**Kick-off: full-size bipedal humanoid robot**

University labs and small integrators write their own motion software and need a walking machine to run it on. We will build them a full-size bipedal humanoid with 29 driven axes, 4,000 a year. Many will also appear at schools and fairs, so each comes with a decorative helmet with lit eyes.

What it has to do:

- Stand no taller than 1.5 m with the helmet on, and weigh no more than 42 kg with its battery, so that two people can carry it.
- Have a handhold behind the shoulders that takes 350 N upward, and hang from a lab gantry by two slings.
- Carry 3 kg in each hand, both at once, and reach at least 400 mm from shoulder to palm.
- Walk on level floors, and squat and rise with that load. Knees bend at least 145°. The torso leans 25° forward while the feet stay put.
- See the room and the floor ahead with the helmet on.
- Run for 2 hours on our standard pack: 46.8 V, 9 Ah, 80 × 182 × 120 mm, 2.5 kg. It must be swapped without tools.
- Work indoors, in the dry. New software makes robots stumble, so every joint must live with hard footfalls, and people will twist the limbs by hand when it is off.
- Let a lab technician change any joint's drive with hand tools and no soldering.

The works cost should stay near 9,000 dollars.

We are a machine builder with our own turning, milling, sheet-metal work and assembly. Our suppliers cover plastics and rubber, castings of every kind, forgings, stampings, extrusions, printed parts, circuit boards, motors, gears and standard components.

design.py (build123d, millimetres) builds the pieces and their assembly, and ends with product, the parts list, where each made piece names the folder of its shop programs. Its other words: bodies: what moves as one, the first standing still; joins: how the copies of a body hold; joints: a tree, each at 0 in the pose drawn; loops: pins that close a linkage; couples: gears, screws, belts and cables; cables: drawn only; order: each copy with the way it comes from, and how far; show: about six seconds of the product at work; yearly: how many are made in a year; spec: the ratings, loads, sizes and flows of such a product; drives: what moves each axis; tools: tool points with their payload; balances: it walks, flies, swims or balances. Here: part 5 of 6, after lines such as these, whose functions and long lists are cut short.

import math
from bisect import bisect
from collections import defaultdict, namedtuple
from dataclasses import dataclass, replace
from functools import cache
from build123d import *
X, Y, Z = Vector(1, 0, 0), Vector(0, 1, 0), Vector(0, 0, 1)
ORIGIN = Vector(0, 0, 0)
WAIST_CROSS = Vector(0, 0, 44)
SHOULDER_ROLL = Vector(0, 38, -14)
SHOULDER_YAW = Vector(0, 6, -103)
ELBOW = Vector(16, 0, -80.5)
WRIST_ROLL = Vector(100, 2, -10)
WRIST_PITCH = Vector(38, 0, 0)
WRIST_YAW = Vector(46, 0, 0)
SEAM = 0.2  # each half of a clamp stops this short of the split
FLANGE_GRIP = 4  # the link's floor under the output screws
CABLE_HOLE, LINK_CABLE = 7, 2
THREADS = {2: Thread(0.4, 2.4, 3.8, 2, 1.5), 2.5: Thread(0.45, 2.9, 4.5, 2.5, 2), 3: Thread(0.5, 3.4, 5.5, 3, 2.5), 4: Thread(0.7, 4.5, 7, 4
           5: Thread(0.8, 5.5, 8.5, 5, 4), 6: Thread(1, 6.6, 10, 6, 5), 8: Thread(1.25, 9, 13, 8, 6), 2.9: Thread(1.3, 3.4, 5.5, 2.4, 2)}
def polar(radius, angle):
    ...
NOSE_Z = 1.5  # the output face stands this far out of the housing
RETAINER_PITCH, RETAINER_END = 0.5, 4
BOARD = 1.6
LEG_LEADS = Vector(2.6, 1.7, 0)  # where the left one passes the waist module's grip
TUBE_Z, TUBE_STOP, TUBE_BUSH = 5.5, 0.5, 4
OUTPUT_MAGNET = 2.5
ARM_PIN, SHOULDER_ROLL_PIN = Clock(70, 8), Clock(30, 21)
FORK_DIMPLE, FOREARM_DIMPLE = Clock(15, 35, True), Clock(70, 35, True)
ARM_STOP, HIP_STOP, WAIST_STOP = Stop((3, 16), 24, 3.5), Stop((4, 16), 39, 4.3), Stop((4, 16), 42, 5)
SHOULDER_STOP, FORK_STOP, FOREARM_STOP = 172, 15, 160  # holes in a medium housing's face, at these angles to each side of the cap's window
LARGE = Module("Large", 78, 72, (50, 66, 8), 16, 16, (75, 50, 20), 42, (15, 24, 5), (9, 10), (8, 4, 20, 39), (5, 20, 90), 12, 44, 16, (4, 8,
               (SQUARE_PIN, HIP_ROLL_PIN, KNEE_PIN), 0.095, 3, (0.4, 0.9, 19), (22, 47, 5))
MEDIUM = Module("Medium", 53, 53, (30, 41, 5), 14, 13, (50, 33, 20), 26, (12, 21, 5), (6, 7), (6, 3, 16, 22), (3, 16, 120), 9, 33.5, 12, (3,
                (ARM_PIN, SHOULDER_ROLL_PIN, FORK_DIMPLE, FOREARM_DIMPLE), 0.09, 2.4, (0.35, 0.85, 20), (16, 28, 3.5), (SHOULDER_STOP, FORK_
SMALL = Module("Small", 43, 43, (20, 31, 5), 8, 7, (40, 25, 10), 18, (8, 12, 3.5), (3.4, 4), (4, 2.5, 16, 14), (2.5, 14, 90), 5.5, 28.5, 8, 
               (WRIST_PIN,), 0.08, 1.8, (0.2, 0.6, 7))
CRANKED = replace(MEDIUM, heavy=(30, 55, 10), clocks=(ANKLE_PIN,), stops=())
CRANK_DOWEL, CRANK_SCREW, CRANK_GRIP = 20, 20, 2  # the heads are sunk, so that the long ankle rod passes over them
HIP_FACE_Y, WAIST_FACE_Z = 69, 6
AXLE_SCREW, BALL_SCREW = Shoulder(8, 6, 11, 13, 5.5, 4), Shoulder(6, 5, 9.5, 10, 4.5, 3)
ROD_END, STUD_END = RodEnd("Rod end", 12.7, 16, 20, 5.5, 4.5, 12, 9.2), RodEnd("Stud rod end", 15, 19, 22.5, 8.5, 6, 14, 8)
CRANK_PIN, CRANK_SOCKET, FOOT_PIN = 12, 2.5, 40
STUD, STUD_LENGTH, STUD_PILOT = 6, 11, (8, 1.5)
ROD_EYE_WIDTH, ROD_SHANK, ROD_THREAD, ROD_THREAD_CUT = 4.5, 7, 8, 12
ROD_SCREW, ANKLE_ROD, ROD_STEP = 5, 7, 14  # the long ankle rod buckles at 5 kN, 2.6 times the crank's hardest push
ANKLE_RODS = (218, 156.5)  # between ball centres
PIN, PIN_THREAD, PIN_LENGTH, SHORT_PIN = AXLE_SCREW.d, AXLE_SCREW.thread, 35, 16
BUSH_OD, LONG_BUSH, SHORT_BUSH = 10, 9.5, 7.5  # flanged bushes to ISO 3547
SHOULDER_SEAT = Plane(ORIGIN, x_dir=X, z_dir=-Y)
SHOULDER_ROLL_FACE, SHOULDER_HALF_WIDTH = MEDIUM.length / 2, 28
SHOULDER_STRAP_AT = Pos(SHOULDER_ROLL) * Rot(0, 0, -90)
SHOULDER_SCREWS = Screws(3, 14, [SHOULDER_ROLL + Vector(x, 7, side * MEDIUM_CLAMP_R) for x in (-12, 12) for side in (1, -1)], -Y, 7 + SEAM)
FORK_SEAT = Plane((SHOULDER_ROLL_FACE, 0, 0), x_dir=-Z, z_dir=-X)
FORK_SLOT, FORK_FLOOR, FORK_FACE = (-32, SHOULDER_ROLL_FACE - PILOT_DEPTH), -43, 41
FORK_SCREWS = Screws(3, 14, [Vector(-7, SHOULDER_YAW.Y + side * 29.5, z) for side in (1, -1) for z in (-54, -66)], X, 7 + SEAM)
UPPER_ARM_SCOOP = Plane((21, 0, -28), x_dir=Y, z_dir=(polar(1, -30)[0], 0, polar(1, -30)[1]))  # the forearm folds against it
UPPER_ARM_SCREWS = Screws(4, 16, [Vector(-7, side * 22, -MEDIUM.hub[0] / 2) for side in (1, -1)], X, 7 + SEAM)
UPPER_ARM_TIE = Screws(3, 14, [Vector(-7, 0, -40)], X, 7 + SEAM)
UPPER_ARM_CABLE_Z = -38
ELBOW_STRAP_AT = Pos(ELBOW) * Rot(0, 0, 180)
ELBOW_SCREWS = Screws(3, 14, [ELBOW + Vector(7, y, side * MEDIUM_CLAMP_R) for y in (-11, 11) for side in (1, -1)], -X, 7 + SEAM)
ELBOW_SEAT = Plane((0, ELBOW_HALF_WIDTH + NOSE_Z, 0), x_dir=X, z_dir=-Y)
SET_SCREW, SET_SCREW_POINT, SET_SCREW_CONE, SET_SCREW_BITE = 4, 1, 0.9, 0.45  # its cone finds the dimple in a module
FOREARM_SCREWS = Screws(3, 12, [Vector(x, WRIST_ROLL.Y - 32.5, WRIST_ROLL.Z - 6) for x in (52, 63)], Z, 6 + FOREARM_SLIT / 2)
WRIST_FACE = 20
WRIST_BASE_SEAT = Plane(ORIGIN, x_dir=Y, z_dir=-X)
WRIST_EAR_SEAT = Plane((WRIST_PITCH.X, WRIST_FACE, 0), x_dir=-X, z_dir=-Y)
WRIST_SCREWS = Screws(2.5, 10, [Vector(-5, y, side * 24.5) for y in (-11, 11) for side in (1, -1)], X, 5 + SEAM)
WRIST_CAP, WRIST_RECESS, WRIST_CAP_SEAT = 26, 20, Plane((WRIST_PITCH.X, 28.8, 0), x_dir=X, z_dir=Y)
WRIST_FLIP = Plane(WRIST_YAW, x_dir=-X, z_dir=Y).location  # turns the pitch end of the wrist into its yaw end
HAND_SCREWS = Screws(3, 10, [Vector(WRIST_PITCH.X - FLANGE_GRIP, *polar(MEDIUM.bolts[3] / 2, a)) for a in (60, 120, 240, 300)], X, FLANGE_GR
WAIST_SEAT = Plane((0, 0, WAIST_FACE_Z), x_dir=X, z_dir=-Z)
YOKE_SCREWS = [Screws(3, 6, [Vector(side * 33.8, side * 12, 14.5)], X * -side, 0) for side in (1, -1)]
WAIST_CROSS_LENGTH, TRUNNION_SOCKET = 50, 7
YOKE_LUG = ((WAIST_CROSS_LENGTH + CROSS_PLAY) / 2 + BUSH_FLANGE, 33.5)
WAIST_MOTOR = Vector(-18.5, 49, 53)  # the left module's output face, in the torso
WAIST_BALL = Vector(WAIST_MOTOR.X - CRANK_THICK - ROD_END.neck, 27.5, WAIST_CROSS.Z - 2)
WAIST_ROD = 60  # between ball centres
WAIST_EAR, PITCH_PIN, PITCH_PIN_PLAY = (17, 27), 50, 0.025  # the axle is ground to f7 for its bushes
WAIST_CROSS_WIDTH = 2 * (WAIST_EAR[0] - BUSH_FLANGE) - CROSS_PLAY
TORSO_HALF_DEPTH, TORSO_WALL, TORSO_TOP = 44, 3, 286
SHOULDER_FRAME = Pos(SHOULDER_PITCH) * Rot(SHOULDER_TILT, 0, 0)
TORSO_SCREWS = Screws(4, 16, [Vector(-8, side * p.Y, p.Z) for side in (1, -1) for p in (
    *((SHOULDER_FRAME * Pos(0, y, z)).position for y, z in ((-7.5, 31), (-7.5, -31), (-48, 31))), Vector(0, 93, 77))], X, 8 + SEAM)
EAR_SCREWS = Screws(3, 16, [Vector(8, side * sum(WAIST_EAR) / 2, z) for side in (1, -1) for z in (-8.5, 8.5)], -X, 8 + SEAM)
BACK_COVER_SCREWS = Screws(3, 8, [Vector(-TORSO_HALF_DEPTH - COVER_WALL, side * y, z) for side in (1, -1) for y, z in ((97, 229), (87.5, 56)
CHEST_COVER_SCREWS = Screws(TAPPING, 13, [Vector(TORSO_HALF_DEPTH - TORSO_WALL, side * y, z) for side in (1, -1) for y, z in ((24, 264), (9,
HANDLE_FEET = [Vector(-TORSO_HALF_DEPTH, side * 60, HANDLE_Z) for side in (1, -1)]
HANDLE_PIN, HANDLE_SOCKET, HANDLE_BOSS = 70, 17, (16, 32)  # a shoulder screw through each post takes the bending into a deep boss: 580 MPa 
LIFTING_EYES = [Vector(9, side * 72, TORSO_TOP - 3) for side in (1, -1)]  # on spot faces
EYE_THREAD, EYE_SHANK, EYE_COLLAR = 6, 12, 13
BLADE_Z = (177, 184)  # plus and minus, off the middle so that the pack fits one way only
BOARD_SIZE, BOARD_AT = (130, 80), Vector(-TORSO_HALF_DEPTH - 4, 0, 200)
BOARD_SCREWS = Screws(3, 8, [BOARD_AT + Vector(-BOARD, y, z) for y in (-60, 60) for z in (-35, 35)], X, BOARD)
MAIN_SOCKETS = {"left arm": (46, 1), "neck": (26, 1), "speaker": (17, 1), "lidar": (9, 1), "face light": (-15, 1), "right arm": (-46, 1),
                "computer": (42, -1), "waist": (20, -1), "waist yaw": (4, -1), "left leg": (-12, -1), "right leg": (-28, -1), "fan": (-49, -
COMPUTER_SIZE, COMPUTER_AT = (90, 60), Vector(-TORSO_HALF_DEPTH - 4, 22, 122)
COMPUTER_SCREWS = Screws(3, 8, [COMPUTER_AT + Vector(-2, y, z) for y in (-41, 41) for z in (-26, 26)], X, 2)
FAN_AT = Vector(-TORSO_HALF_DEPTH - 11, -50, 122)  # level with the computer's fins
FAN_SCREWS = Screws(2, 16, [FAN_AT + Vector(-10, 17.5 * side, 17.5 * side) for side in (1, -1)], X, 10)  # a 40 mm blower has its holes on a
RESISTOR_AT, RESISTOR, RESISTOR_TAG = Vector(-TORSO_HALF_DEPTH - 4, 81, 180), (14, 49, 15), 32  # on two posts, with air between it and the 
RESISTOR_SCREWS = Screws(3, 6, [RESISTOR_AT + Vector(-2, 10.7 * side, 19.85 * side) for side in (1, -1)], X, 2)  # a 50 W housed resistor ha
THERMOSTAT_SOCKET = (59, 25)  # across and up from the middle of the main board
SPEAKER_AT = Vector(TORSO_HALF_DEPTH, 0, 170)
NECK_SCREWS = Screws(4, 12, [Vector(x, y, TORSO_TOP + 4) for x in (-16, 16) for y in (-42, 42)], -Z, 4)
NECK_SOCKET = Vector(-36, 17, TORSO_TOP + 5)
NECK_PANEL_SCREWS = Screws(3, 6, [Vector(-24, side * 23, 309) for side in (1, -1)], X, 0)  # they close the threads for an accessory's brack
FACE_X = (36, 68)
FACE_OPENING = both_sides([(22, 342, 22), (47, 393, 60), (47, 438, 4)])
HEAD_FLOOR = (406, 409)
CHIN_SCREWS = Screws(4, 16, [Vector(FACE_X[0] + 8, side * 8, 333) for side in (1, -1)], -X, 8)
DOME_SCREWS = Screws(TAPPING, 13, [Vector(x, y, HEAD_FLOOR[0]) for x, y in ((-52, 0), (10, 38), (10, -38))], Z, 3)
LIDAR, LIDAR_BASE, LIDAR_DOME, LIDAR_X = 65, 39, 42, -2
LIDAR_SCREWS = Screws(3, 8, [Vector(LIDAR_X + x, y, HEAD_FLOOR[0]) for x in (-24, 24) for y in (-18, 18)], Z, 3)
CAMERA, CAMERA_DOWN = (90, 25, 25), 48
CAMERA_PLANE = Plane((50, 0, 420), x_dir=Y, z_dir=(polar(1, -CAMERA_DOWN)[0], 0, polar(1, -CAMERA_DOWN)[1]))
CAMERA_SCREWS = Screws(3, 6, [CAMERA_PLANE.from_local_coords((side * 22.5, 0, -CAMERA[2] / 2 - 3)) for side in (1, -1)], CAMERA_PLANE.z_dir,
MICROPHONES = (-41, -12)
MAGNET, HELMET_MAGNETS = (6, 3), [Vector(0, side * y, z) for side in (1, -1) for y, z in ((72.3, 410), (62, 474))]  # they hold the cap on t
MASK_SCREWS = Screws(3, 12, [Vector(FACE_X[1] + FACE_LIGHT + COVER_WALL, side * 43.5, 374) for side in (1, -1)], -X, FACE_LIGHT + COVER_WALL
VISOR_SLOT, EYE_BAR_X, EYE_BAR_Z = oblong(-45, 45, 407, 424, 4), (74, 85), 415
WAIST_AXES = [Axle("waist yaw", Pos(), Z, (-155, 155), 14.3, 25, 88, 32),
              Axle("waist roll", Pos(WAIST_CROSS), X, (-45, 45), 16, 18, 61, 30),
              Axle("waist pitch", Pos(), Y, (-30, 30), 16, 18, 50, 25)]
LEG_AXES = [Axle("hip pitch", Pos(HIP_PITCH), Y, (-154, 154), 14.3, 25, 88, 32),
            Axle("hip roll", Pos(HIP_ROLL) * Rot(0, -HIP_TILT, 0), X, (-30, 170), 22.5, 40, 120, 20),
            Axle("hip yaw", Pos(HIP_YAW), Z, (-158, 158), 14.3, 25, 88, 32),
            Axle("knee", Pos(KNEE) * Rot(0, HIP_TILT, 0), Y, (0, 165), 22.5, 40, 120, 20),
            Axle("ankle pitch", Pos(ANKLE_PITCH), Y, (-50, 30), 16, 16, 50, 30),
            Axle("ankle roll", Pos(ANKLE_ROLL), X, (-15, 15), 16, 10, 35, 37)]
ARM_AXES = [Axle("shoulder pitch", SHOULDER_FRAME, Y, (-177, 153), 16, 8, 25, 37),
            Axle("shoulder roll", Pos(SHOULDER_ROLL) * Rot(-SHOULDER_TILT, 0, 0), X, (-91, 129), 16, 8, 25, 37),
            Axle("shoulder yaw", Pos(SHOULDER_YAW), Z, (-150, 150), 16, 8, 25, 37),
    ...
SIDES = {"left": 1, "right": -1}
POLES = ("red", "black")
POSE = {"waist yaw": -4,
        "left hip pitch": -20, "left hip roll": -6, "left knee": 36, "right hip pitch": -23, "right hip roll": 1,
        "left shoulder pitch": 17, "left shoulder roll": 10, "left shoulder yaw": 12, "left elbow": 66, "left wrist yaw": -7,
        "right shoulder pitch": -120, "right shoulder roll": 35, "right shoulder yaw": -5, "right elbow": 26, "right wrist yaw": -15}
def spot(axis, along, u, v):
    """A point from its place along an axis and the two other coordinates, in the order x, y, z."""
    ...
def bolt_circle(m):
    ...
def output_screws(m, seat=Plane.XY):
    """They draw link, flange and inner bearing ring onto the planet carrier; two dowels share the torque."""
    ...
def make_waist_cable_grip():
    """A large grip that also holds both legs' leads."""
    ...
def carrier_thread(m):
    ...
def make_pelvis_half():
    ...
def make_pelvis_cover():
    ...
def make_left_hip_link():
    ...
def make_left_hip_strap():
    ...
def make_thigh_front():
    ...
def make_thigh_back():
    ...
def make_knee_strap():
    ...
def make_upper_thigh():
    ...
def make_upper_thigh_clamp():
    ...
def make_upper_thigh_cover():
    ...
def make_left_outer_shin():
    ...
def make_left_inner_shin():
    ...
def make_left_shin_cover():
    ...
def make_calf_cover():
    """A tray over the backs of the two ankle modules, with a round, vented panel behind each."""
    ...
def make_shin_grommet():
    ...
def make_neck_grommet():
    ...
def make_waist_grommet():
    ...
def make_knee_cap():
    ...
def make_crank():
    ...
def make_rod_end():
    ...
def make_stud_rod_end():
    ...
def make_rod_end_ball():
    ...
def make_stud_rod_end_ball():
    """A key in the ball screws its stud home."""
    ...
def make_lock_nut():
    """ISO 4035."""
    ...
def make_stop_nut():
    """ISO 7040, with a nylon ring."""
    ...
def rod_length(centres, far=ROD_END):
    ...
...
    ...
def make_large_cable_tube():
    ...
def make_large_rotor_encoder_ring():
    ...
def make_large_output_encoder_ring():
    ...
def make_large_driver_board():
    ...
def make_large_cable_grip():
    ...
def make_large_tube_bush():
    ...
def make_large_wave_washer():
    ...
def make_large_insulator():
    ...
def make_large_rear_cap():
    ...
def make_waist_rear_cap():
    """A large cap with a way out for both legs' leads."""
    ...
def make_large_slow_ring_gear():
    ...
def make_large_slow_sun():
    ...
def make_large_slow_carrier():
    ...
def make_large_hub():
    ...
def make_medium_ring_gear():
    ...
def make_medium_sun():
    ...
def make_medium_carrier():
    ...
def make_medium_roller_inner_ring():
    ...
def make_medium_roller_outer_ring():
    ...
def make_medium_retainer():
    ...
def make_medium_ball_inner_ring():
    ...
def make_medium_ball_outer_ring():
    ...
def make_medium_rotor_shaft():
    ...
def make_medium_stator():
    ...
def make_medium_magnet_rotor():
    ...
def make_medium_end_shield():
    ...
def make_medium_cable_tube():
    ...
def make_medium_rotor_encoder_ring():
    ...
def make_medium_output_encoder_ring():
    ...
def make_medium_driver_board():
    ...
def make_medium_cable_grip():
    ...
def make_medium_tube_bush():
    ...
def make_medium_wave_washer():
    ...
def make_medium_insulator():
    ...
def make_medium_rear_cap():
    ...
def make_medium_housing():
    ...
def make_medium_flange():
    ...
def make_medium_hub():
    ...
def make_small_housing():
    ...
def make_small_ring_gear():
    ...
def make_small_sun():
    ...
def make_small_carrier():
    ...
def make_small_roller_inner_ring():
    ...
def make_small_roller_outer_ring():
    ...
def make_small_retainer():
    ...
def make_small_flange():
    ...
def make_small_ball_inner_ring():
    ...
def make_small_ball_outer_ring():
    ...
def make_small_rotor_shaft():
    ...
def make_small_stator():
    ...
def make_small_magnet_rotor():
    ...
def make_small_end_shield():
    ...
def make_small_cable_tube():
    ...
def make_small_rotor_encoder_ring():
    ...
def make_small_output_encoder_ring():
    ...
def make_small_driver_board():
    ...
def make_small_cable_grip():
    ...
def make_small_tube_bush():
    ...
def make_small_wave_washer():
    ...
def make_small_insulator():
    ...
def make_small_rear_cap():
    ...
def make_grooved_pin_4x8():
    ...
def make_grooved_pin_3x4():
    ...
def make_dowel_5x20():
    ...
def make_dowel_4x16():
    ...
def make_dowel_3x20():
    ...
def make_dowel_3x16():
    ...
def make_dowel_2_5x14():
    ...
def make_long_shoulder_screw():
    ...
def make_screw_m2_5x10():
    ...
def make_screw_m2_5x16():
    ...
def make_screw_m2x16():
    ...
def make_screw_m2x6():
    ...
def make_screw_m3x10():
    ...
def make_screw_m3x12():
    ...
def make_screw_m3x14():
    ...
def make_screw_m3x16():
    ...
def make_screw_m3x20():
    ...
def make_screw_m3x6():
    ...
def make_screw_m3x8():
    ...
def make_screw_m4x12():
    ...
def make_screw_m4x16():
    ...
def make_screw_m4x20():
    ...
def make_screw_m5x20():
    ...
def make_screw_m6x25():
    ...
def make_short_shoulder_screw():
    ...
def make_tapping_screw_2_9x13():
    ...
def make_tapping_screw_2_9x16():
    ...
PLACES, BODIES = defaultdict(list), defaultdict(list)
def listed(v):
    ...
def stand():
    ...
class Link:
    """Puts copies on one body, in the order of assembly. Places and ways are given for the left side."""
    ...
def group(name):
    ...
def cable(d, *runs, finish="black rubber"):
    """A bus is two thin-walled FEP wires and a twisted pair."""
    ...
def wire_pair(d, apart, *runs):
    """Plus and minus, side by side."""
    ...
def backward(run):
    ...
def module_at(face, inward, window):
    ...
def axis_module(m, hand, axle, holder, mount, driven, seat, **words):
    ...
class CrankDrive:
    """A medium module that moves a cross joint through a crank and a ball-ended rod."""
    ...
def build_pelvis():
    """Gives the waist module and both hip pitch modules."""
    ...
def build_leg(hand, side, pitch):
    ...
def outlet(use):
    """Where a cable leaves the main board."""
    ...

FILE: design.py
def build_torso(waist, hips):
    """The waist and the torso's frame; gives both shoulder pitch modules."""
    yoke, cross, torso = (Link(axle.name) for axle in WAIST_AXES)
    cup = yoke.fit("Waist yoke", Z)
    yoke.screw(output_screws(LARGE, WAIST_SEAT))
    for screws in YOKE_SCREWS:
        yoke.screw(screws)
    yoke.fit("Waist grommet", Z, Pos(0, 0, WAIST_FACE_Z + FLANGE_GRIP), press=cup)
    for way in (X, -X):
        yoke.fit("Short bush", -way, Plane(WAIST_CROSS + way * YOKE_LUG[0], z_dir=-way), 20, press=cup)
    bushed = Link(cross.body, steps=group("waist cross"))
    bar = bushed.fit("Waist cross", Z)
    for way in (Y, -Y):
        bushed.fit("Long bush", way, Plane(way * (WAIST_CROSS_WIDTH / 2), z_dir=way), press=bar)
    cross.put(["@waist cross"], Z)
    for way in (X, -X):
        cross.fit("Short shoulder screw", way, Plane(way * (WAIST_CROSS_LENGTH / 2 - TRUNNION_SOCKET + SHORT_PIN), z_dir=way))
    axle_pin = torso.fit("Waist axle", Y, Plane(Y * (-PITCH_PIN / 2), z_dir=Y))

    drives = [CrankDrive(f"{hand} waist", WAIST_AXES[1], Link(torso.body, side), module_at(WAIST_MOTOR, X, -Y), -Y, Link(yoke.body, side),
                         Plane(WAIST_BALL, x_dir=Z, z_dir=-X).location, WAIST_ROD, "Waist housing") for hand, side in SIDES.items()]
    shoulders = {hand: axis_module(MEDIUM, hand, ARM_AXES[0], Link(torso.body, side, at=SHOULDER_FRAME), module_at(ORIGIN, -Y, spot("y", 0, *polar(1, 180 - ARM_PIN.angle))),
                                   Link(f"{hand} shoulder pitch", side), SHOULDER_SEAT.location * Rot(0, 0, 0 if side > 0 else 180)) for hand, side in SIDES.items()}
    for hand, side in SIDES.items():
        shoulders[hand].stop(side * SHOULDER_STOP)
    held, aside = [axle_pin, *(m.case for m in shoulders.values())], Link(torso.body, steps=group("torso back"))
    back = aside.fit("Back frame", X, clamp=held)
    for drive, side, axle, other in zip(drives, SIDES.values(), WAIST_AXES[1:], WAIST_AXES[:0:-1]):  # both motors move both axes; each is listed with one
        drive.module.drives(axle.name, axle, **{"with": other.name}).into(aside, X)
        aside.screw(waist_motor_screws(side))
        drive.fit_crank(aside.steps)
    for hole in shoulder_pitch_pins():
        aside.pin(MEDIUM, hole, back)
    aside.fit("Neck grommet", -Z, Plane((NECK_SOCKET.X, NECK_SOCKET.Y, TORSO_TOP - TORSO_WALL), z_dir=-Z), 8, press=back)
    aside.fit("Battery socket", X, glue=back)
    aside.steps[-1]["put"] += [aside.copy("Battery blade", Pos(0, 0, z)) for z in BLADE_Z]
    torso.lead(["@torso back"], -X * 5.4, Z * 70)
    for drive in drives:
        drive.fit_rod("Waist rod", -X, STUD_END)
    for module in shoulders.values():
        module.into(torso, X)
    torso.shims(TORSO_SCREWS, TORSO_SCREWS.spots[3::4], back, X)
    front = torso.fit("Front frame", X, clamp=held)
    torso.screw(TORSO_SCREWS)
    torso.screw(EAR_SCREWS)
    torso.fit("Speaker", X, Plane(SPEAKER_AT, z_dir=X), glue=front)
    torso.fit("Chest cover", X)
    torso.screw(CHEST_COVER_SCREWS)  # with a long driver, through the back frame
    for piece, at, screws in (("Main board", BOARD_AT, BOARD_SCREWS), ("Computer", COMPUTER_AT, COMPUTER_SCREWS), ("Fan", FAN_AT, FAN_SCREWS),
                              ("Brake resistor", RESISTOR_AT, RESISTOR_SCREWS)):
        torso.fit(piece, -X, Plane(at, x_dir=-Y, z_dir=-X))
        torso.screw(screws)
    torso.fit("Back cover", -X)
    torso.screw(BACK_COVER_SCREWS)
    torso.fit("Handle", -X)
    torso.put([torso.copy("Handle shoulder screw", Plane(p - X * (HANDLE_PIN - HANDLE_SOCKET), z_dir=-X)) for p in HANDLE_FEET], -X, 100)
    torso.put([torso.copy("Lifting eye", Pos(p)) for p in LIFTING_EYES], Z, 20)
    torso.fit("Battery", Y, travel=200, snap=[back, front])

    top = BOARD_AT.X - BOARD - 2
    for z, colour in zip(BLADE_Z, POLES):
        cable(4, torso.via((-18, -89, z), -X, (-40, -91, z), -X, (top - 2, -77, z), Y, (top - 2, -57, z), Y), finish=f"{colour} rubber")
    for side in (1, -1):
        cable(1.5, torso.via((top, BOARD_SIZE[0] / 2 - 4, RESISTOR_AT.Z + 2 * side), Y, RESISTOR_AT + Vector(-12, -11, side * 15), Z * side,
                             RESISTOR_AT + Vector(-RESISTOR[2] / 2, -1, side * (RESISTOR_TAG - 2)), Y))
    wire_pair(1.1, X, torso.via(BOARD_AT + Vector(-BOARD - 2, *THERMOSTAT_SOCKET), Y, RESISTOR_AT + Vector(-6, -8.5, 8), -Z))

    def up_the_waist(grommet, beside, y, *onward):
        return yoke.via((*grommet, 8), Z) + torso.via((*beside, 0), Z, (12, y, 34), (-0.4, math.copysign(0.1, -beside[1]), 0.9), (-38, y, 64), -X, *onward)

    cable(LARGE.cable, waist.through(1.8), up_the_waist((1.8, 0), (20, 11.5), 0, (-56, -18, 100), Z, (-56, -18, 142), Z, (-56, -7, 153), Y), backward(outlet("waist yaw")))
    for (hand, side), rise in zip(SIDES.items(), (((-60, -23, 100), Z, (-54, -24, 140), Z), ((-57, -27.5, 100), Z))):
        link, pelvis, x = Link(torso.body, side), Link("pelvis", side), 1.6 * side
        cable(LARGE.cable, outlet(f"{hand} leg"), backward(up_the_waist((-0.9, 1.6 * side), (17, 13 * side), 3.3 * side, *rise)),
              pelvis.via(LEG_LEADS - Z * 50, -Z, LEG_LEADS - Z * 59, (0.1 * x, -0.25, -1), (x + 14, 0, x - 74), X, (36, LEG_LEADS.Y, x - 74), X, (48, 5, -90), -Z), hips[hand].socket())
        cable(MEDIUM.cable, outlet(f"{hand} arm"), link.via((-44, 25, 254), X, (-23, 22, 253), X), shoulders[hand].socket(-Z))
    cable(MEDIUM.cable, outlet("waist"), torso.via((-60, 8, 152), -Y, (-60, -8, 152), -Y, (-60, -17, 143), -Z, (-52.5, -15.5, 106), -Z, (-53, -11, 82), (0, 0.7, -1), (-42, -4, 72), X,
                                                   (33.5, -4, 58), (1, 0, -0.2), (43.5, -14, 56), -Y), drives[1].module.socket(-X, 3))
    cable(LINK_CABLE, drives[1].module.onward(-3), drives[0].module.socket(-X, 3))
    cable(3, outlet("computer"), torso.via((top, MAIN_SOCKETS["computer"][0], 146), -Z))
    wire_pair(1.1, Y, outlet("fan"), torso.via((FAN_AT.X - 2, -50, 142), -Z))
    wire_pair(1.1, Y, outlet("speaker"), torso.via((-38, 12, 249), X, (38, 0, 236), X, (50, 0, 224), -Z, (50, 0, 185), -Z))
    return shoulders


def build_arm(hand, side, pitch):
    shoulder, fork, upper, forearm, wrist, block, palm = (Link(f"{hand} {axle.name}", side) for axle in ARM_AXES)
    roll = axis_module(MEDIUM, hand, ARM_AXES[1], shoulder, module_at(SHOULDER_ROLL + X * SHOULDER_ROLL_FACE, -X, (0, *polar(1, 180 - SHOULDER_ROLL_PIN.angle))), fork, FORK_SEAT)
    saddle = shoulder.fit("Shoulder link", Y, Rot(0, 0, 0 if side > 0 else 180), clamp=roll.case)
    shoulder.screw(output_screws(MEDIUM, SHOULDER_SEAT))
    shoulder.pin(MEDIUM, shoulder_link_pins()[0], saddle)
    roll.into(shoulder, Y)
    shoulder.fit("Shoulder strap", Y, SHOULDER_STRAP_AT, clamp=roll.case)
    shoulder.screw(SHOULDER_SCREWS)
    cable(MEDIUM.cable, pitch.through(), shoulder.via((0, 0, 0), Y, (-8.5, 8.5, 0), -X, (-18, 8.5, 0), -X), roll.socket())

    yaw = axis_module(MEDIUM, hand, ARM_AXES[2], fork, module_at(SHOULDER_YAW, Z, (*polar(1, -FORK_DIMPLE.angle), 0)), upper, Pos(), hub=True)
    yaw.stop(side * FORK_STOP)
    cheek = fork.fit("Left front fork", X, clamp=yaw.case)
    fork.screw(output_screws(MEDIUM, FORK_SEAT))
    fork.fit("Shoulder cap", X, Plane(X * FORK_FACE, z_dir=X), glue=cheek)  # on tape that peels off
    yaw.into(fork, -X)
    fork.fit("Left rear fork", -X, clamp=yaw.case)
    fork.set_screw(SHOULDER_YAW + Z * FORK_DIMPLE.z, X)
    fork.screw(FORK_SCREWS)
    cable(MEDIUM.cable, roll.through(), fork.via((33.5, 0, -10), -Z, (33.5, 0, -35), -Z), yaw.socket((-1, -0.28 * side, 0)))

    elbow = axis_module(MEDIUM, hand, ARM_AXES[3], upper, module_at(ELBOW + ELBOW_SEAT.origin, -Y, spot("y", 0, *polar(1, 180 - ARM_PIN.angle))), forearm, ELBOW_SEAT)
    back = upper.fit("Upper arm back", -X, clamp=[yaw.flange, elbow.case])
    upper.shims(UPPER_ARM_TIE, UPPER_ARM_TIE.spots, back, X)
    front = upper.fit("Upper arm front", X, clamp=yaw.flange)
    upper.screw(UPPER_ARM_SCREWS)
    upper.screw(UPPER_ARM_TIE)
    upper.pin(MEDIUM, elbow_pins()[0], back)
    elbow.into(upper, X)
    upper.fit("Elbow strap", X, ELBOW_STRAP_AT, clamp=elbow.case)
    upper.screw(ELBOW_SCREWS)
    upper.fit("Arm pad", UPPER_ARM_SCOOP.z_dir, UPPER_ARM_SCOOP, 20, glue=front)
    upper.fit("Elbow pad", -X, Pos(ELBOW), glue=back)
    cable(MEDIUM.cable, yaw.through(), upper.via((0, 0, -12), -Z, (0, -19, UPPER_ARM_CABLE_Z), -Y, (0, -24, UPPER_ARM_CABLE_Z), -Y), elbow.socket())

    twist = axis_module(MEDIUM, hand, ARM_AXES[4], forearm, module_at(WRIST_ROLL, -X, (0, *polar(1, 90 - FOREARM_DIMPLE.angle))), wrist, WRIST_BASE_SEAT)
    twist.stop(-side * FOREARM_STOP)
    sleeve = forearm.fit("Left forearm", Y, clamp=twist.case)
    forearm.screw(output_screws(MEDIUM, ELBOW_SEAT))
    forearm.fit("Left elbow cover", Y, glue=sleeve)  # on tape that peels off
    twist.into(forearm, X)
    forearm.set_screw(WRIST_ROLL - X * FOREARM_DIMPLE.z, Z)
    forearm.screw(FOREARM_SCREWS)
    cable(MEDIUM.cable, elbow.through(), forearm.via((10, 23.5, 0), X, (26, 23.5, 0), X), twist.socket(-Z))

    either = Rot(0 if side > 0 else 180, 0, 0)  # the same bracket serves both arms, turned over
    hand_bracket = Plane(WRIST_PITCH, x_dir=-X, z_dir=Y).location
    nod = axis_module(SMALL, hand, ARM_AXES[5], block, module_at(Y * WRIST_FACE, -Y, (1, 0, -1)), wrist, WRIST_EAR_SEAT)
    wave = axis_module(SMALL, hand, ARM_AXES[6], block, module_at(WRIST_YAW + Z * WRIST_FACE, -Z, (-1, -1, 0)), palm, hand_bracket * WRIST_EAR_SEAT.location, lead=False)
    bracket = wrist.fit("Wrist bracket", X, either)
    wrist.screw(output_screws(MEDIUM, WRIST_BASE_SEAT))
    wrist.fit("Wrist plug", -Y, either, 15, glue=bracket)  # on tape that peels off
    aside = Link(block.body, side, group(f"{hand} wrist"))
    saddles = aside.fit("Wrist block", X, clamp=[nod.case, wave.case])
    for hole in wrist_block_pins()[:2]:
        aside.pin(SMALL, hole, saddles)
    for module, way, at in ((nod, -X, Pos()), (wave, X, WRIST_FLIP)):
        module.into(aside, way)
        aside.fit("Wrist strap", way, at, clamp=module.case)
        aside.screw(WRIST_SCREWS, at)
    block.lead([f"@{hand} wrist"], -Y * 5, X * 60)
    wrist.screw(output_screws(SMALL, WRIST_EAR_SEAT))
    wrist.fit("Wrist cap", Y, WRIST_CAP_SEAT, 20, glue=bracket)  # on tape that peels off
    aside = Link(palm.body, side, group(f"{hand} hand"))
    bracket = aside.fit("Wrist bracket", X, hand_bracket * either)
    core = aside.fit("Hand core", X)
    aside.screw(HAND_SCREWS)
    aside.fit("Left hand", X, travel=90, glue=core)
    palm.put([f"@{hand} hand"], Z)
    palm.screw(output_screws(SMALL, WRIST_EAR_SEAT), hand_bracket)
    palm.fit("Wrist cap", Z, hand_bracket * WRIST_CAP_SEAT.location, 20, glue=bracket)
    cable(SMALL.cable, twist.through(), wrist.via((1, 0, 0), X, (7.5, 6.5, 0), Y, (7.5, 14.5, 0), Y, (14, 21.4, 0), X))
    cable(SMALL.cable, nod.through(), wrist.via((31, 21.4, 0), -X, (24, 21.4, 0), -X))
    cable(SMALL.cable, nod.socket(X), wave.socket())


def build_head():
    torso = Link("waist pitch")
    neck = torso.fit("Neck", Z)
    torso.screw(NECK_SCREWS)
    torso.screw(NECK_PANEL_SCREWS)
    torso.fit("Neck plug", Z, Pos(NECK_SOCKET), glue=neck)
    head = Link(torso.body, steps=group("head"))
    frame = head.fit("Face frame", X)
    head.fit("Depth camera", X, CAMERA_PLANE)
    head.screw(CAMERA_SCREWS)
    head.fit("Lidar", Z, Pos(LIDAR_X, 0, HEAD_FLOOR[1]))
    head.screw(LIDAR_SCREWS)
    head.fit("Microphone array", Z, Pos(*MICROPHONES, HEAD_FLOOR[1]), glue=frame)
    head.fit("Head dome", Z)
    head.screw(DOME_SCREWS)
    torso.put(["@head"], X)
    torso.screw(CHIN_SCREWS)
    torso.fit("Face light", X)
    torso.fit("Face lamp", X, Pos(0, 0, FACE_OPENING[0][1]), glue=frame)
    mask = torso.fit("Helmet mask", X, travel=100)
    torso.screw(MASK_SCREWS)
    torso.fit("Eye bar", X, glue=mask)
    magnets = [torso.fit("Magnet", -X, Plane(p, z_dir=X), 12, glue=mask) for p in HELMET_MAGNETS]
    aside = Link(torso.body, steps=group("helmet cap"))
    cap = aside.fit("Helmet cap", -X)
    for p, other in zip(HELMET_MAGNETS, magnets):
        aside.fit("Magnet", X, Plane(p, z_dir=-X), 12, glue=cap, magnet=other)
    torso.put(["@helmet cap"], -X, 100)

    def up_the_neck(y, *onward):
        return torso.via((-36, 2 * y, 256), X, (-5, y, 282), Z, (-8, y, 341), Z, *onward)

    for d, y, onward in ((2, 2.5, ((-40, 22, 400), Z, (-40, 22, 412), Z, (-35.2, 20, 422), (0.7, 0, 0.7))),  # lidar, camera, microphones
                         (2, 0, ((-44, 17, 400), Z, (-40, 12, 442), Z, (-30, 8, 452), X, (24, 0, 453), X, (33.3, 0, 443), -Z, (33.3, 0, 423), -Z)),
                         (1.5, -2.5, ((-39, 17, 400), Z, (-39, 17, 408), Z, (-39, 6, 413), (0, -1, -0.3)))):
        cable(d, torso.via((COMPUTER_AT.X + d / 2, 2 * y, 146), Z, (-45.5, 2 * y, 165), Z, (-45.5, 2 * y, 246), Z), up_the_neck(y, *onward))
    wire_pair(1.1, Y, outlet("lidar"), up_the_neck(5.5, (-44, 22, 400), Z, (-44, 22, 414), Z, (-34.9, 18, 430), (0.7, 0, 0.7)))
    wire_pair(1.1, Y, outlet("face light"), up_the_neck(-5.5, (6, -5, 351), X, (FACE_X[1] - 6, 0, FACE_OPENING[0][1] + 1.5), X))
    wire_pair(1.8, Y, outlet("neck"), torso.via((-43, 19, 252), (1, 0, 1), (-36, 17, 275), Z, NECK_SOCKET, Z))
    wire_pair(1.8, Y, torso.via(NECK_SOCKET + Z * 20, Z, (-34, 6, 352), Z, (-10, 26, 380), (1, 0.2, 0.3), (66, 42.5, 400), X, (76, 42.5, 410), Z, (76, 42.5, EYE_BAR_Z), Z))


def lay_out():
    stand()
    waist, hips = build_pelvis()
    for hand, side in SIDES.items():
        build_leg(hand, side, hips[hand])
    shoulders = build_torso(waist, hips)
    build_head()
    for hand, side in SIDES.items():
        build_arm(hand, side, shoulders[hand])


def copies(piece, shape):
    return [at * shape for at in PLACES[piece]]


# ---------------------------------------------------------------- materials and bought parts

# A356 is aged to T6 and 42CrMo4 tempered to 30 HRC before any machining, so that reamed holes keep their size; neither is listed as a step
CASTING, BAR, STRONG_BAR, STEEL, PLASTIC, RUBBER = "aluminium A356", "aluminium 6061-T6", "aluminium 7075-T6", "alloy steel 42CrMo4", "PC-ABS", "rubber NR"
SILVER, BLACK, PURPLE = "#c9cbce paint", "#1c1c1e paint", "#5d409a paint"


def made(material, finish, *names):
    every = [n for name in names for n in dict.fromkeys((name, name.replace("Left", "Right")))]
    return {name: {"folder": name.lower().replace(" ", "_"), "material": material, "finish": finish} for name in every}


def bought(text, material, finish, grams, *threads):
    return {"bought": text, "material": material, "finish": finish, "grams": grams, **({"threads": list(threads)} if threads else {})}


def thread(male, d, start, end, pitch=None):
    return {"male": male, "d": d, "pitch": pitch or THREADS[d].pitch, "from": listed(start), "to": listed(end)}


def nose_pieces(m, size, grams, *housings):
    """An output bearing, its retainer, and the housings that take them."""
    roller = ("crossed roller bearing {} x {} x {}, sealed".format(*m.bearing), "bearing steel", "ground steel")
    pieces = made(BAR, "black anodised", *housings, f"{size} retainer")
    for name, entry in pieces.items():
        entry["threads"] = [thread(name.endswith("retainer"), m.thread, Z * NOSE_Z, Z * RETAINER_END, RETAINER_PITCH)]
    return pieces | {f"{size} roller outer ring": bought(*roller, round(0.56 * grams)), f"{size} roller inner ring": bought(*roller, round(0.44 * grams))}


def module_pieces(m, ratios, torques, grams):
    """grams: stator, rotor, ring gear, carrier, sun, roller bearing, ball bearing, the two encoder rings."""
    size, steel = m.name, ("bearing steel", "ground steel")
    motor = f"frameless torque motor {m.stator[0]} x {m.stator[2]}, 48 V, {torques[0]} N m, peak {torques[1]} N m, with a thermistor in the winding"
    ball = "thin section ball bearing {} x {} x {}, shielded".format(*m.ball)
    pieces = {**nose_pieces(m, size, grams[5], f"{size} housing"), **made(BAR, "aluminium", f"{size} end shield"), **made(RUBBER, "black rubber", f"{size} cable grip"),
              **made(STRONG_BAR, "aluminium", f"{size} flange", *[f"{size} hub"] * (m is not SMALL)), **made(STEEL, "blackened steel", f"{size} rotor shaft"),
              **made("stainless steel 304", "stainless steel", f"{size} cable tube"), **made("FR4", "green", f"{size} driver board"), **made(PLASTIC, "black plastic", f"{size} rear cap"),
              f"{size} stator": bought(motor, "laminated silicon steel, copper", "copper", grams[0]),
              f"{size} magnet rotor": bought(motor, "steel ring with neodymium magnets", "nickel", grams[1]),
              f"{size} ball outer ring": bought(ball, *steel, round(0.7 * grams[6], 1)), f"{size} ball inner ring": bought(ball, *steel, round(0.3 * grams[6], 1)),
              f"{size} rotor encoder ring": bought(f"nonius encoder pole disc {m.encoder}, 32 and 31 pole pairs, bore {m.ball[0]}", "rubber ferrite on aluminium", "dark grey", grams[7]),
              f"{size} output encoder ring": bought(f"diametral encoder ring magnet {m.magnet} x {m.tube[1]} x {OUTPUT_MAGNET}", "bonded neodymium", "dark grey", grams[8]),
              f"{size} tube bush": bought(f"polymer plain bush {m.tube[1]} x {m.tube_bush} x {TUBE_BUSH}", "self-lubricating plastic", "#d8c27a plastic", round(0.017 * m.tube_bush, 2)),
              f"{size} wave washer": {**bought(f"wave washer for a bearing of {m.ball[1]}, strip {m.wave[0]}, {m.wave[1]} high, {m.wave[2]} N as fitted", "spring steel", "blackened steel",
                                                round(0.0062 * (m.ball[1] ** 2 - m.ball_shoulder ** 2) * m.wave[0], 2)), "flexible": True},
              **made("PET", "white plastic", f"{size} insulator")}
    taps = [thread(False, m.bolts[1], p + Z * m.carrier_z, p + Z * (m.carrier_z + carrier_thread(m))) for p in bolt_circle(m)]
    for kind, ratio in zip(("", "slow "), ratios):
        gears = (f"two-stage planetary reducer set {m.gear_od}, {ratio}:1, hollow, knurled ring gear", "case-hardened steel", "steel")
        pieces |= {f"{size} {kind}ring gear": bought(*gears, grams[2]), f"{size} {kind}carrier": bought(*gears, grams[3], *taps), f"{size} {kind}sun": bought(*gears, grams[4])}
    return pieces

def all_pieces():
    rod_end, stud_end = "rod end, female M5, ball with a collar, bore 6, 21 degrees, 5 kN", "wide-angle rod end, female M5, ball with a piloted M6 stud, 35 degrees, 5 kN"
    rods = made(STEEL, "blackened steel", "Long ankle rod", "Short ankle rod", "Waist rod")
    socket = "polarised two-pole blade connector 60 V 90 A"
    for entry, length in zip(rods.values(), (*map(rod_length, ANKLE_RODS), rod_length(WAIST_ROD, STUD_END))):
        end = -Z * length
        entry["threads"] = [thread(True, 5, -Z * ROD_THREAD_CUT, ORIGIN), thread(True, 5, end + Z * ROD_THREAD_CUT, end)]
    return {
        **made(CASTING, BLACK, "Pelvis half", "Left hip link", "Left hip strap", "Waist yoke", "Neck", "Face frame", "Foot"),
        **made(CASTING, SILVER, "Upper thigh", "Upper thigh clamp", "Thigh back", "Knee strap", "Right knee strap", "Left outer shin", "Left inner shin", "Front frame", "Back frame",
               "Shoulder link", "Shoulder strap", "Left front fork", "Left rear fork", "Upper arm back", "Upper arm front", "Elbow strap", "Left forearm", "Wrist bracket", "Wrist block", "Wrist strap"),
        **made(CASTING, PURPLE, "Thigh front"), **made(CASTING, "aluminium", "Hand core"), **made(STRONG_BAR, "aluminium", "Crank flange"),
        **made(STEEL, "blackened steel", "Crank", "Ankle cross", "Waist cross"), **rods,
        **made(PLASTIC, PURPLE, "Chest cover", "Back cover", "Pelvis cover", "Upper thigh cover"),
        **made(PLASTIC, SILVER, "Left shin cover", "Knee cap", "Shoulder cap", "Wrist cap", "Left elbow cover"),
        **made(PLASTIC, "black plastic", "Calf cover", "Shoe", "Head dome", "Waist rear cap"), **made(PLASTIC, "white plastic", "Helmet mask", "Helmet cap"),
        **made("FR4", "green", "Main board"), **made("PA6-GF30", "black plastic", "Handle"), **made("PC", "#2f8fe8 plastic", "Face light"),
        **made(RUBBER, "black rubber", "Sole", "Left hand", "Arm pad", "Elbow pad", "Waist cable grip"),
        **nose_pieces(CRANKED, "Crank", 120, "Waist housing", "Ankle housing"),
        **module_pieces(LARGE, (14.3, 22.5), (1.9, 6.6), (370, 75, 100, 230, 7, 84, 7, 5.5, 1.8)),
        **module_pieces(MEDIUM, (16,), (0.55, 1.7), (165, 40, 45, 75, 4, 21, 6, 4, 1.1)),
        **module_pieces(SMALL, (25,), (0.12, 0.3), (62, 15, 20, 26, 1, 15, 1, 2.3, 0.6)),
        **{name: {"bought": name.replace("Screw", "ISO4762").replace("Tapping screw", "TAPPING")} for name in PLACES if name.startswith(("Screw", "Tapping screw"))},
        **{f"{kind} shoulder screw": bought(f"shoulder screw ISO 7379 {s.d} x {length}, M{s.thread}", "steel 12.9", "blackened steel", grams, thread(True, s.thread, Z * -length, Z * (-length - s.run)))
           for kind, s, length, grams in (("Long", AXLE_SCREW, PIN_LENGTH, 21), ("Short", AXLE_SCREW, SHORT_PIN, 14), ("Handle", AXLE_SCREW, HANDLE_PIN, 35),
                                          ("Crank", BALL_SCREW, CRANK_PIN, 6.5), ("Foot", BALL_SCREW, FOOT_PIN, 13))},
        "Waist axle": bought(f"hard-chromed precision shaft {PIN} f7 x {PITCH_PIN}, ends chamfered", "induction-hardened steel, 60 HRC", "chrome", 19.6),
        **{f"Dowel {d}x{length}": bought(f"hardened dowel pin {d} m6 x {length}, steel, ISO 8734", "hardened steel, 60 HRC", "ground steel", round(0.0062 * d * d * length, 1))
           for d, length, *_ in (LARGE.dowels, MEDIUM.dowels, SMALL.dowels, (MEDIUM.dowels[0], CRANK_DOWEL), HIP_STOP.dowel)},
        **{f"Grooved pin {d}x{length}": bought(f"grooved pin {d} x {length}, ISO 8740", "steel", "steel", round(0.0062 * d * d * length, 1)) for d, length, _ in (LARGE.pin, MEDIUM.pin)},
        "Set screw": bought(f"set screw with cone point ISO 4027 M{SET_SCREW} x {SET_SCREW}", "steel 45H", "blackened steel", 0.25,
                            thread(True, SET_SCREW, Z * SET_SCREW, Z * SET_SCREW_CONE)),
        **{f"Shim {d}": bought(f"self-adhesive precision shim washer {d} x {2 * d} x {2 * SEAM}, true to 0.02", "stainless steel", "stainless steel", round(0.0075 * d * d, 2)) for d in (3, 4)},
        "Lock nut": {"bought": "ISO4035 M5"}, "Stop nut": {"bought": "ISO7040 M5"}, "Magnet": {"bought": "MAGNET {}x{}".format(*MAGNET)},
        "Long bush": bought(f"flanged composite bush 8 x 10 x {LONG_BUSH}", "steel, bronze and PTFE", "bronze", 2.7),
        "Short bush": bought(f"flanged composite bush 8 x 10 x {SHORT_BUSH}", "steel, bronze and PTFE", "bronze", 2.3),
        **{end.name: bought(text, "steel", "blackened steel", grams, thread(False, ROD_SCREW, X * end.length, X * (end.length - ROD_THREAD - 2)))
           for end, text, grams in ((ROD_END, rod_end, 5), (STUD_END, stud_end, 6))},
        "Rod end ball": bought(rod_end, "bearing steel", "chrome", 6),
        "Stud rod end ball": bought(stud_end, "bearing steel", "chrome", 17, thread(True, STUD, -Z * (STUD_END.neck + STUD_PILOT[1]), -Z * (STUD_END.neck + STUD_LENGTH))),
        "Wrist plug": bought("in-line plug and socket, 4-way, 1.25 mm pitch, keyed, 60 V 2 A", "nylon, brass", "white plastic", 0.5),
        "Shin grommet": bought(f"split cable grommet for a {CABLE_HOLE} mm hole", "rubber", "black rubber", 0.2),
        "Neck grommet": bought(f"short split cable grommet for a {CABLE_HOLE} mm hole", "rubber", "black rubber", 0.1),
        "Waist grommet": bought(f"split cable grommet for a {2 * CABLE_HOLE} mm hole", "rubber", "black rubber", 0.5),
        "Lifting eye": bought(f"eye bolt M{EYE_THREAD}, stainless A2", "stainless steel", "stainless steel", 16, thread(True, EYE_THREAD, ORIGIN, Z * -EYE_SHANK)),
        "Battery": bought("lithium battery pack 13S 46.8 V 9 Ah with protection board, thermistor and power button", "cells in a plastic case", "#9a9da1 plastic", 2500),
        "Battery socket": bought(socket, "nylon", "black plastic", 17), "Battery blade": bought(socket, "brass", "brass", 4),
        "Computer": bought("eight-core computer module with Wi-Fi, Ethernet, USB and heat sink, 12 V 15 W", "circuit board, aluminium", "black anodised", 140),
        "Fan": bought("radial blower fan 40 x 40 x 10, 12 V 1 W", "plastic", "black plastic", 12),
        "Brake resistor": bought("aluminium-housed wire-wound brake resistor 2.2 ohm, 1400 J a pulse, with a thermostat that opens at 80 C", "aluminium, ceramic", "gold anodised", 34),
        "Speaker": bought("loudspeaker 50 x 16, 4 ohm 5 W", "steel, ferrite", "black", 55),
        "Inertial sensor": bought("six-axis inertial sensor module, RS-485, 9 to 60 V", "potted board", "black plastic", 5),
        "Microphone array": bought("four-microphone array module, USB 5 V", "circuit board", "green", 6),
        "Neck plug": bought("XT30 plug and socket, 12 V outlet", "nylon, brass", "yellow plastic", 3),
        "Lidar": bought("3D lidar 360 x 59 deg, 12 V 6.5 W", "aluminium, glass", "#16323c plastic", 265,
                        *(thread(False, 3, Vector(p.X - LIDAR_X, p.Y, 0), Vector(p.X - LIDAR_X, p.Y, 7)) for p in LIDAR_SCREWS.spots)),
        "Depth camera": bought("stereo depth camera 90 x 25 x 25, USB 5 V", "aluminium, glass", "dark grey", 72,
                               *(thread(False, 3, Vector(x, 0, -CAMERA[2] / 2), Vector(x, 0, 4 - CAMERA[2] / 2)) for x in (-22.5, 22.5))),
        "Face lamp": bought("side-firing LED module, blue, 12 V 1 W", "plastic", "white plastic", 1),
        "Eye bar": bought("LED light bar, 12 V 1 W", "plastic", "#0b5f78 plastic", 12),
    }


def posed(**angles):
    return {name.replace("_", " "): round(angle - POSE.get(name.replace("_", " "), 0), 1) for name, angle in angles.items()}


def show():
    steps = [posed(right_shoulder_yaw=35, right_elbow=5, right_wrist_yaw=25, waist_yaw=15),
             posed(right_shoulder_yaw=-10, right_elbow=30, right_wrist_yaw=-20, right_wrist_roll=-65, waist_yaw=-15, waist_roll=6),
             posed(right_shoulder_pitch=-35, right_shoulder_roll=18, right_elbow=20, right_wrist_roll=55, left_shoulder_pitch=35, left_shoulder_roll=18, left_elbow=50, waist_yaw=8, waist_roll=0,
                   left_hip_pitch=-62, left_hip_roll=3, left_hip_yaw=8, left_knee=92, left_ankle_pitch=-28, left_ankle_roll=-3),
             {**dict.fromkeys((f"left {axle.name}" for axle in LEG_AXES), 0), **posed(right_shoulder_pitch=0, left_shoulder_pitch=0, right_wrist_roll=0, waist_yaw=0)},
             posed(right_shoulder_pitch=35, right_elbow=50, left_shoulder_pitch=-35, left_shoulder_yaw=-5, left_elbow=20, left_wrist_roll=40, left_wrist_pitch=20, left_wrist_yaw=15, waist_yaw=-8,
                   right_hip_pitch=-62, right_hip_roll=6, right_hip_yaw=8, right_knee=92, right_ankle_pitch=-28, right_ankle_roll=-6),
             {**dict.fromkeys((f"right {axle.name}" for axle in LEG_AXES), 0), **posed(right_shoulder_pitch=-20, right_wrist_pitch=-20, left_shoulder_pitch=10, waist_yaw=0, waist_pitch=22)}]
    home = dict.fromkeys((name for step in steps for name in step), 0)
    return [{"move": move, "seconds": 0.9} for move in (*steps, home)]


lay_out()

if __name__ == "__main__":
    assembly = Compound(children=[
        *copies("Pelvis half", make_pelvis_half()),  # Pelvis half
        *copies("Inertial sensor", make_inertial_sensor()),  # Inertial sensor
        *copies("Pelvis cover", make_pelvis_cover()),  # Pelvis cover
        *copies("Left hip link", make_left_hip_link()),  # Left hip link
        *copies("Left hip strap", make_left_hip_strap()),  # Left hip strap
        *copies("Upper thigh", make_upper_thigh()),  # Upper thigh
        *copies("Upper thigh clamp", make_upper_thigh_clamp()),  # Upper thigh clamp
        *copies("Upper thigh cover", make_upper_thigh_cover()),  # Upper thigh cover
        *copies("Thigh front", make_thigh_front()),  # Thigh front
        *copies("Shim 4", make_shim_4()),  # Shim 4
        *copies("Thigh back", make_thigh_back()),  # Thigh back
        *copies("Knee strap", make_knee_strap()),  # Knee strap
        *copies("Ankle housing", make_ankle_housing()),  # Ankle housing
        *copies("Crank flange", make_crank_flange()),  # Crank flange
        *copies("Crank retainer", make_crank_retainer()),  # Crank retainer
        *copies("Crank roller inner ring", make_crank_roller_inner_ring()),  # Crank roller inner ring
        *copies("Crank roller outer ring", make_crank_roller_outer_ring()),  # Crank roller outer ring
        *copies("Left outer shin", make_left_outer_shin()),  # Left outer shin
        *copies("Knee cap", make_knee_cap()),  # Knee cap
        *copies("Shim 3", make_shim_3()),  # Shim 3
        *copies("Left inner shin", make_left_inner_shin()),  # Left inner shin
        *copies("Crank", make_crank()),  # Crank
        *copies("Foot", make_foot()),  # Foot
        *copies("Ankle cross", make_ankle_cross()),  # Ankle cross
        *copies("Long bush", make_long_bush()),  # Long bush
        *copies("Shoe", make_shoe()),  # Shoe
        *copies("Sole", make_sole()),  # Sole
        *copies("Long ankle rod", make_long_ankle_rod()),  # Long ankle rod
        *copies("Lock nut", make_lock_nut()),  # Lock nut
        *copies("Rod end", make_rod_end()),  # Rod end
        *copies("Rod end ball", make_rod_end_ball()),  # Rod end ball
        *copies("Stud rod end", make_stud_rod_end()),  # Stud rod end
        *copies("Stud rod end ball", make_stud_rod_end_ball()),  # Stud rod end ball
        *copies("Crank shoulder screw", make_crank_shoulder_screw()),  # Crank shoulder screw
        *copies("Foot shoulder screw", make_foot_shoulder_screw()),  # Foot shoulder screw
        *copies("Stop nut", make_stop_nut()),  # Stop nut
        *copies("Short ankle rod", make_short_ankle_rod()),  # Short ankle rod
        *copies("Left shin cover", make_left_shin_cover()),  # Left shin cover
        *copies("Shin grommet", make_shin_grommet()),  # Shin grommet
        *copies("Calf cover", make_calf_cover()),  # Calf cover
        *copies("Right hip link", make_right_hip_link()),  # Right hip link
        *copies("Right hip strap", make_right_hip_strap()),  # Right hip strap
        *copies("Right knee strap", make_right_knee_strap()),  # Right knee strap
        *copies("Right outer shin", make_right_outer_shin()),  # Right outer shin
        *copies("Right inner shin", make_right_inner_shin()),  # Right inner shin
        *copies("Right shin cover", make_right_shin_cover()),  # Right shin cover
        *copies("Waist yoke", make_waist_yoke()),  # Waist yoke
        *copies("Waist grommet", make_waist_grommet()),  # Waist grommet
        *copies("Short bush", make_short_bush()),  # Short bush
        *copies("Waist cross", make_waist_cross()),  # Waist cross
        *copies("Waist axle", make_waist_axle()),  # Waist axle
        *copies("Waist housing", make_waist_housing()),  # Waist housing
        *copies("Back frame", make_back_frame()),  # Back frame
        *copies("Neck grommet", make_neck_grommet()),  # Neck grommet
        *copies("Battery socket", make_battery_socket()),  # Battery socket
        *copies("Battery blade", make_battery_blade()),  # Battery blade
        *copies("Waist rod", make_waist_rod()),  # Waist rod
        *copies("Front frame", make_front_frame()),  # Front frame
        *copies("Speaker", make_speaker()),  # Speaker
        *copies("Chest cover", make_chest_cover()),  # Chest cover
        *copies("Main board", make_main_board()),  # Main board
        *copies("Computer", make_computer()),  # Computer
        *copies("Fan", make_fan()),  # Fan
        *copies("Brake resistor", make_brake_resistor()),  # Brake resistor
        *copies("Back cover", make_back_cover()),  # Back cover
        *copies("Handle", make_handle()),  # Handle
        *copies("Handle shoulder screw", make_handle_shoulder_screw()),  # Handle shoulder screw
        *copies("Lifting eye", make_lifting_eye()),  # Lifting eye
        *copies("Battery", make_battery()),  # Battery
        *copies("Neck", make_neck()),  # Neck
        *copies("Neck plug", make_neck_plug()),  # Neck plug
        *copies("Face frame", make_face_frame()),  # Face frame
        *copies("Depth camera", make_depth_camera()),  # Depth camera
        *copies("Lidar", make_lidar()),  # Lidar
        *copies("Microphone array", make_microphone_array()),  # Microphone array
        *copies("Head dome", make_head_dome()),  # Head dome
        *copies("Face light", make_face_light()),  # Face light
        *copies("Face lamp", make_face_lamp()),  # Face lamp
        *copies("Helmet mask", make_helmet_mask()),  # Helmet mask
        *copies("Eye bar", make_eye_bar()),  # Eye bar
        *copies("Magnet", make_magnet()),  # Magnet
        *copies("Helmet cap", make_helmet_cap()),  # Helmet cap
        *copies("Shoulder link", make_shoulder_link()),  # Shoulder link
        *copies("Shoulder strap", make_shoulder_strap()),  # Shoulder strap
        *copies("Left front fork", make_left_front_fork()),  # Left front fork
        *copies("Shoulder cap", make_shoulder_cap()),  # Shoulder cap
        *copies("Left rear fork", make_left_rear_fork()),  # Left rear fork
        *copies("Upper arm back", make_upper_arm_back()),  # Upper arm back
        *copies("Upper arm front", make_upper_arm_front()),  # Upper arm front
        *copies("Elbow strap", make_elbow_strap()),  # Elbow strap
        *copies("Arm pad", make_arm_pad()),  # Arm pad
        *copies("Elbow pad", make_elbow_pad()),  # Elbow pad
        *copies("Left forearm", make_left_forearm()),  # Left forearm
        *copies("Left elbow cover", make_left_elbow_cover()),  # Left elbow cover
        *copies("Wrist bracket", make_wrist_bracket()),  # Wrist bracket
        *copies("Wrist plug", make_wrist_plug()),  # Wrist plug
        *copies("Wrist cap", make_wrist_cap()),  # Wrist cap
        *copies("Wrist block", make_wrist_block()),  # Wrist block
        *copies("Wrist strap", make_wrist_strap()),  # Wrist strap
        *copies("Hand core", make_hand_core()),  # Hand core
        *copies("Left hand", make_left_hand()),  # Left hand
        *copies("Right front fork", make_right_front_fork()),  # Right front fork
        *copies("Right rear fork", make_right_rear_fork()),  # Right rear fork
        *copies("Right forearm", make_right_forearm()),  # Right forearm
        *copies("Right elbow cover", make_right_elbow_cover()),  # Right elbow cover
        *copies("Right hand", make_right_hand()),  # Right hand
        *copies("Large housing", make_large_housing()),  # Large housing
        *copies("Large ring gear", make_large_ring_gear()),  # Large ring gear
        *copies("Large sun", make_large_sun()),  # Large sun
        *copies("Large carrier", make_large_carrier()),  # Large carrier
        *copies("Large roller inner ring", make_large_roller_inner_ring()),  # Large roller inner ring
        *copies("Large roller outer ring", make_large_roller_outer_ring()),  # Large roller outer ring
        *copies("Large retainer", make_large_retainer()),  # Large retainer
        *copies("Large flange", make_large_flange()),  # Large flange
        *copies("Large ball inner ring", make_large_ball_inner_ring()),  # Large ball inner ring
        *copies("Large ball outer ring", make_large_ball_outer_ring()),  # Large ball outer ring
        *copies("Large rotor shaft", make_large_rotor_shaft()),  # Large rotor shaft
        *copies("Large stator", make_large_stator()),  # Large stator
        *copies("Large magnet rotor", make_large_magnet_rotor()),  # Large magnet rotor
        *copies("Large end shield", make_large_end_shield()),  # Large end shield
        *copies("Large cable tube", make_large_cable_tube()),  # Large cable tube
        *copies("Large rotor encoder ring", make_large_rotor_encoder_ring()),  # Large rotor encoder ring
        *copies("Large output encoder ring", make_large_output_encoder_ring()),  # Large output encoder ring
        *copies("Large driver board", make_large_driver_board()),  # Large driver board
        *copies("Large cable grip", make_large_cable_grip()),  # Large cable grip
        *copies("Large tube bush", make_large_tube_bush()),  # Large tube bush
        *copies("Large wave washer", make_large_wave_washer()),  # Large wave washer
        *copies("Large insulator", make_large_insulator()),  # Large insulator
        *copies("Large rear cap", make_large_rear_cap()),  # Large rear cap
        *copies("Waist rear cap", make_waist_rear_cap()),  # Waist rear cap
        *copies("Waist cable grip", make_waist_cable_grip()),  # Waist cable grip
        *copies("Large slow ring gear", make_large_slow_ring_gear()),  # Large slow ring gear
        *copies("Large slow sun", make_large_slow_sun()),  # Large slow sun
        *copies("Large slow carrier", make_large_slow_carrier()),  # Large slow carrier
        *copies("Large hub", make_large_hub()),  # Large hub
        *copies("Medium ring gear", make_medium_ring_gear()),  # Medium ring gear
        *copies("Medium sun", make_medium_sun()),  # Medium sun
        *copies("Medium carrier", make_medium_carrier()),  # Medium carrier
        *copies("Medium roller inner ring", make_medium_roller_inner_ring()),  # Medium roller inner ring
        *copies("Medium roller outer ring", make_medium_roller_outer_ring()),  # Medium roller outer ring
        *copies("Medium retainer", make_medium_retainer()),  # Medium retainer
        *copies("Medium ball inner ring", make_medium_ball_inner_ring()),  # Medium ball inner ring
        *copies("Medium ball outer ring", make_medium_ball_outer_ring()),  # Medium ball outer ring
        *copies("Medium rotor shaft", make_medium_rotor_shaft()),  # Medium rotor shaft
        *copies("Medium stator", make_medium_stator()),  # Medium stator
        *copies("Medium magnet rotor", make_medium_magnet_rotor()),  # Medium magnet rotor
        *copies("Medium end shield", make_medium_end_shield()),  # Medium end shield
        *copies("Medium cable tube", make_medium_cable_tube()),  # Medium cable tube
        *copies("Medium rotor encoder ring", make_medium_rotor_encoder_ring()),  # Medium rotor encoder ring
        *copies("Medium output encoder ring", make_medium_output_encoder_ring()),  # Medium output encoder ring
        *copies("Medium driver board", make_medium_driver_board()),  # Medium driver board
        *copies("Medium cable grip", make_medium_cable_grip()),  # Medium cable grip
        *copies("Medium tube bush", make_medium_tube_bush()),  # Medium tube bush
        *copies("Medium wave washer", make_medium_wave_washer()),  # Medium wave washer
        *copies("Medium insulator", make_medium_insulator()),  # Medium insulator
        *copies("Medium rear cap", make_medium_rear_cap()),  # Medium rear cap
        *copies("Medium housing", make_medium_housing()),  # Medium housing
        *copies("Medium flange", make_medium_flange()),  # Medium flange
        *copies("Medium hub", make_medium_hub()),  # Medium hub
        *copies("Small housing", make_small_housing()),  # Small housing
        *copies("Small ring gear", make_small_ring_gear()),  # Small ring gear
        *copies("Small sun", make_small_sun()),  # Small sun
        *copies("Small carrier", make_small_carrier()),  # Small carrier
        *copies("Small roller inner ring", make_small_roller_inner_ring()),  # Small roller inner ring
        *copies("Small roller outer ring", make_small_roller_outer_ring()),  # Small roller outer ring
        *copies("Small retainer", make_small_retainer()),  # Small retainer
        *copies("Small flange", make_small_flange()),  # Small flange
        *copies("Small ball inner ring", make_small_ball_inner_ring()),  # Small ball inner ring
        *copies("Small ball outer ring", make_small_ball_outer_ring()),  # Small ball outer ring
        *copies("Small rotor shaft", make_small_rotor_shaft()),  # Small rotor shaft
        *copies("Small stator", make_small_stator()),  # Small stator
        *copies("Small magnet rotor", make_small_magnet_rotor()),  # Small magnet rotor
        *copies("Small end shield", make_small_end_shield()),  # Small end shield
        *copies("Small cable tube", make_small_cable_tube()),  # Small cable tube
        *copies("Small rotor encoder ring", make_small_rotor_encoder_ring()),  # Small rotor encoder ring
        *copies("Small output encoder ring", make_small_output_encoder_ring()),  # Small output encoder ring
        *copies("Small driver board", make_small_driver_board()),  # Small driver board
        *copies("Small cable grip", make_small_cable_grip()),  # Small cable grip
        *copies("Small tube bush", make_small_tube_bush()),  # Small tube bush
        *copies("Small wave washer", make_small_wave_washer()),  # Small wave washer
        *copies("Small insulator", make_small_insulator()),  # Small insulator
        *copies("Small rear cap", make_small_rear_cap()),  # Small rear cap
        *copies("Grooved pin 4x8", make_grooved_pin_4x8()),  # Grooved pin 4x8
        *copies("Grooved pin 3x4", make_grooved_pin_3x4()),  # Grooved pin 3x4
        *copies("Dowel 5x20", make_dowel_5x20()),  # Dowel 5x20
        *copies("Dowel 4x16", make_dowel_4x16()),  # Dowel 4x16
        *copies("Dowel 3x20", make_dowel_3x20()),  # Dowel 3x20
        *copies("Dowel 3x16", make_dowel_3x16()),  # Dowel 3x16
        *copies("Dowel 2.5x14", make_dowel_2_5x14()),  # Dowel 2.5x14
        *copies("Long shoulder screw", make_long_shoulder_screw()),  # Long shoulder screw
        *copies("Screw M2.5x10", make_screw_m2_5x10()),  # Screw M2.5x10
        *copies("Screw M2.5x16", make_screw_m2_5x16()),  # Screw M2.5x16
        *copies("Screw M2x16", make_screw_m2x16()),  # Screw M2x16
        *copies("Screw M2x6", make_screw_m2x6()),  # Screw M2x6
        *copies("Screw M3x10", make_screw_m3x10()),  # Screw M3x10
        *copies("Screw M3x12", make_screw_m3x12()),  # Screw M3x12
        *copies("Screw M3x14", make_screw_m3x14()),  # Screw M3x14
        *copies("Screw M3x16", make_screw_m3x16()),  # Screw M3x16
        *copies("Screw M3x20", make_screw_m3x20()),  # Screw M3x20
        *copies("Screw M3x6", make_screw_m3x6()),  # Screw M3x6
        *copies("Screw M3x8", make_screw_m3x8()),  # Screw M3x8
        *copies("Screw M4x12", make_screw_m4x12()),  # Screw M4x12
        *copies("Screw M4x16", make_screw_m4x16()),  # Screw M4x16
        *copies("Screw M4x20", make_screw_m4x20()),  # Screw M4x20
        *copies("Screw M5x20", make_screw_m5x20()),  # Screw M5x20
        *copies("Screw M6x25", make_screw_m6x25()),  # Screw M6x25
        *copies("Set screw", make_set_screw()),  # Set screw
        *copies("Short shoulder screw", make_short_shoulder_screw()),  # Short shoulder screw
        *copies("Tapping screw 2.9x13", make_tapping_screw_2_9x13()),  # Tapping screw 2.9x13
        *copies("Tapping screw 2.9x16", make_tapping_screw_2_9x16()),  # Tapping screw 2.9x16
    ])
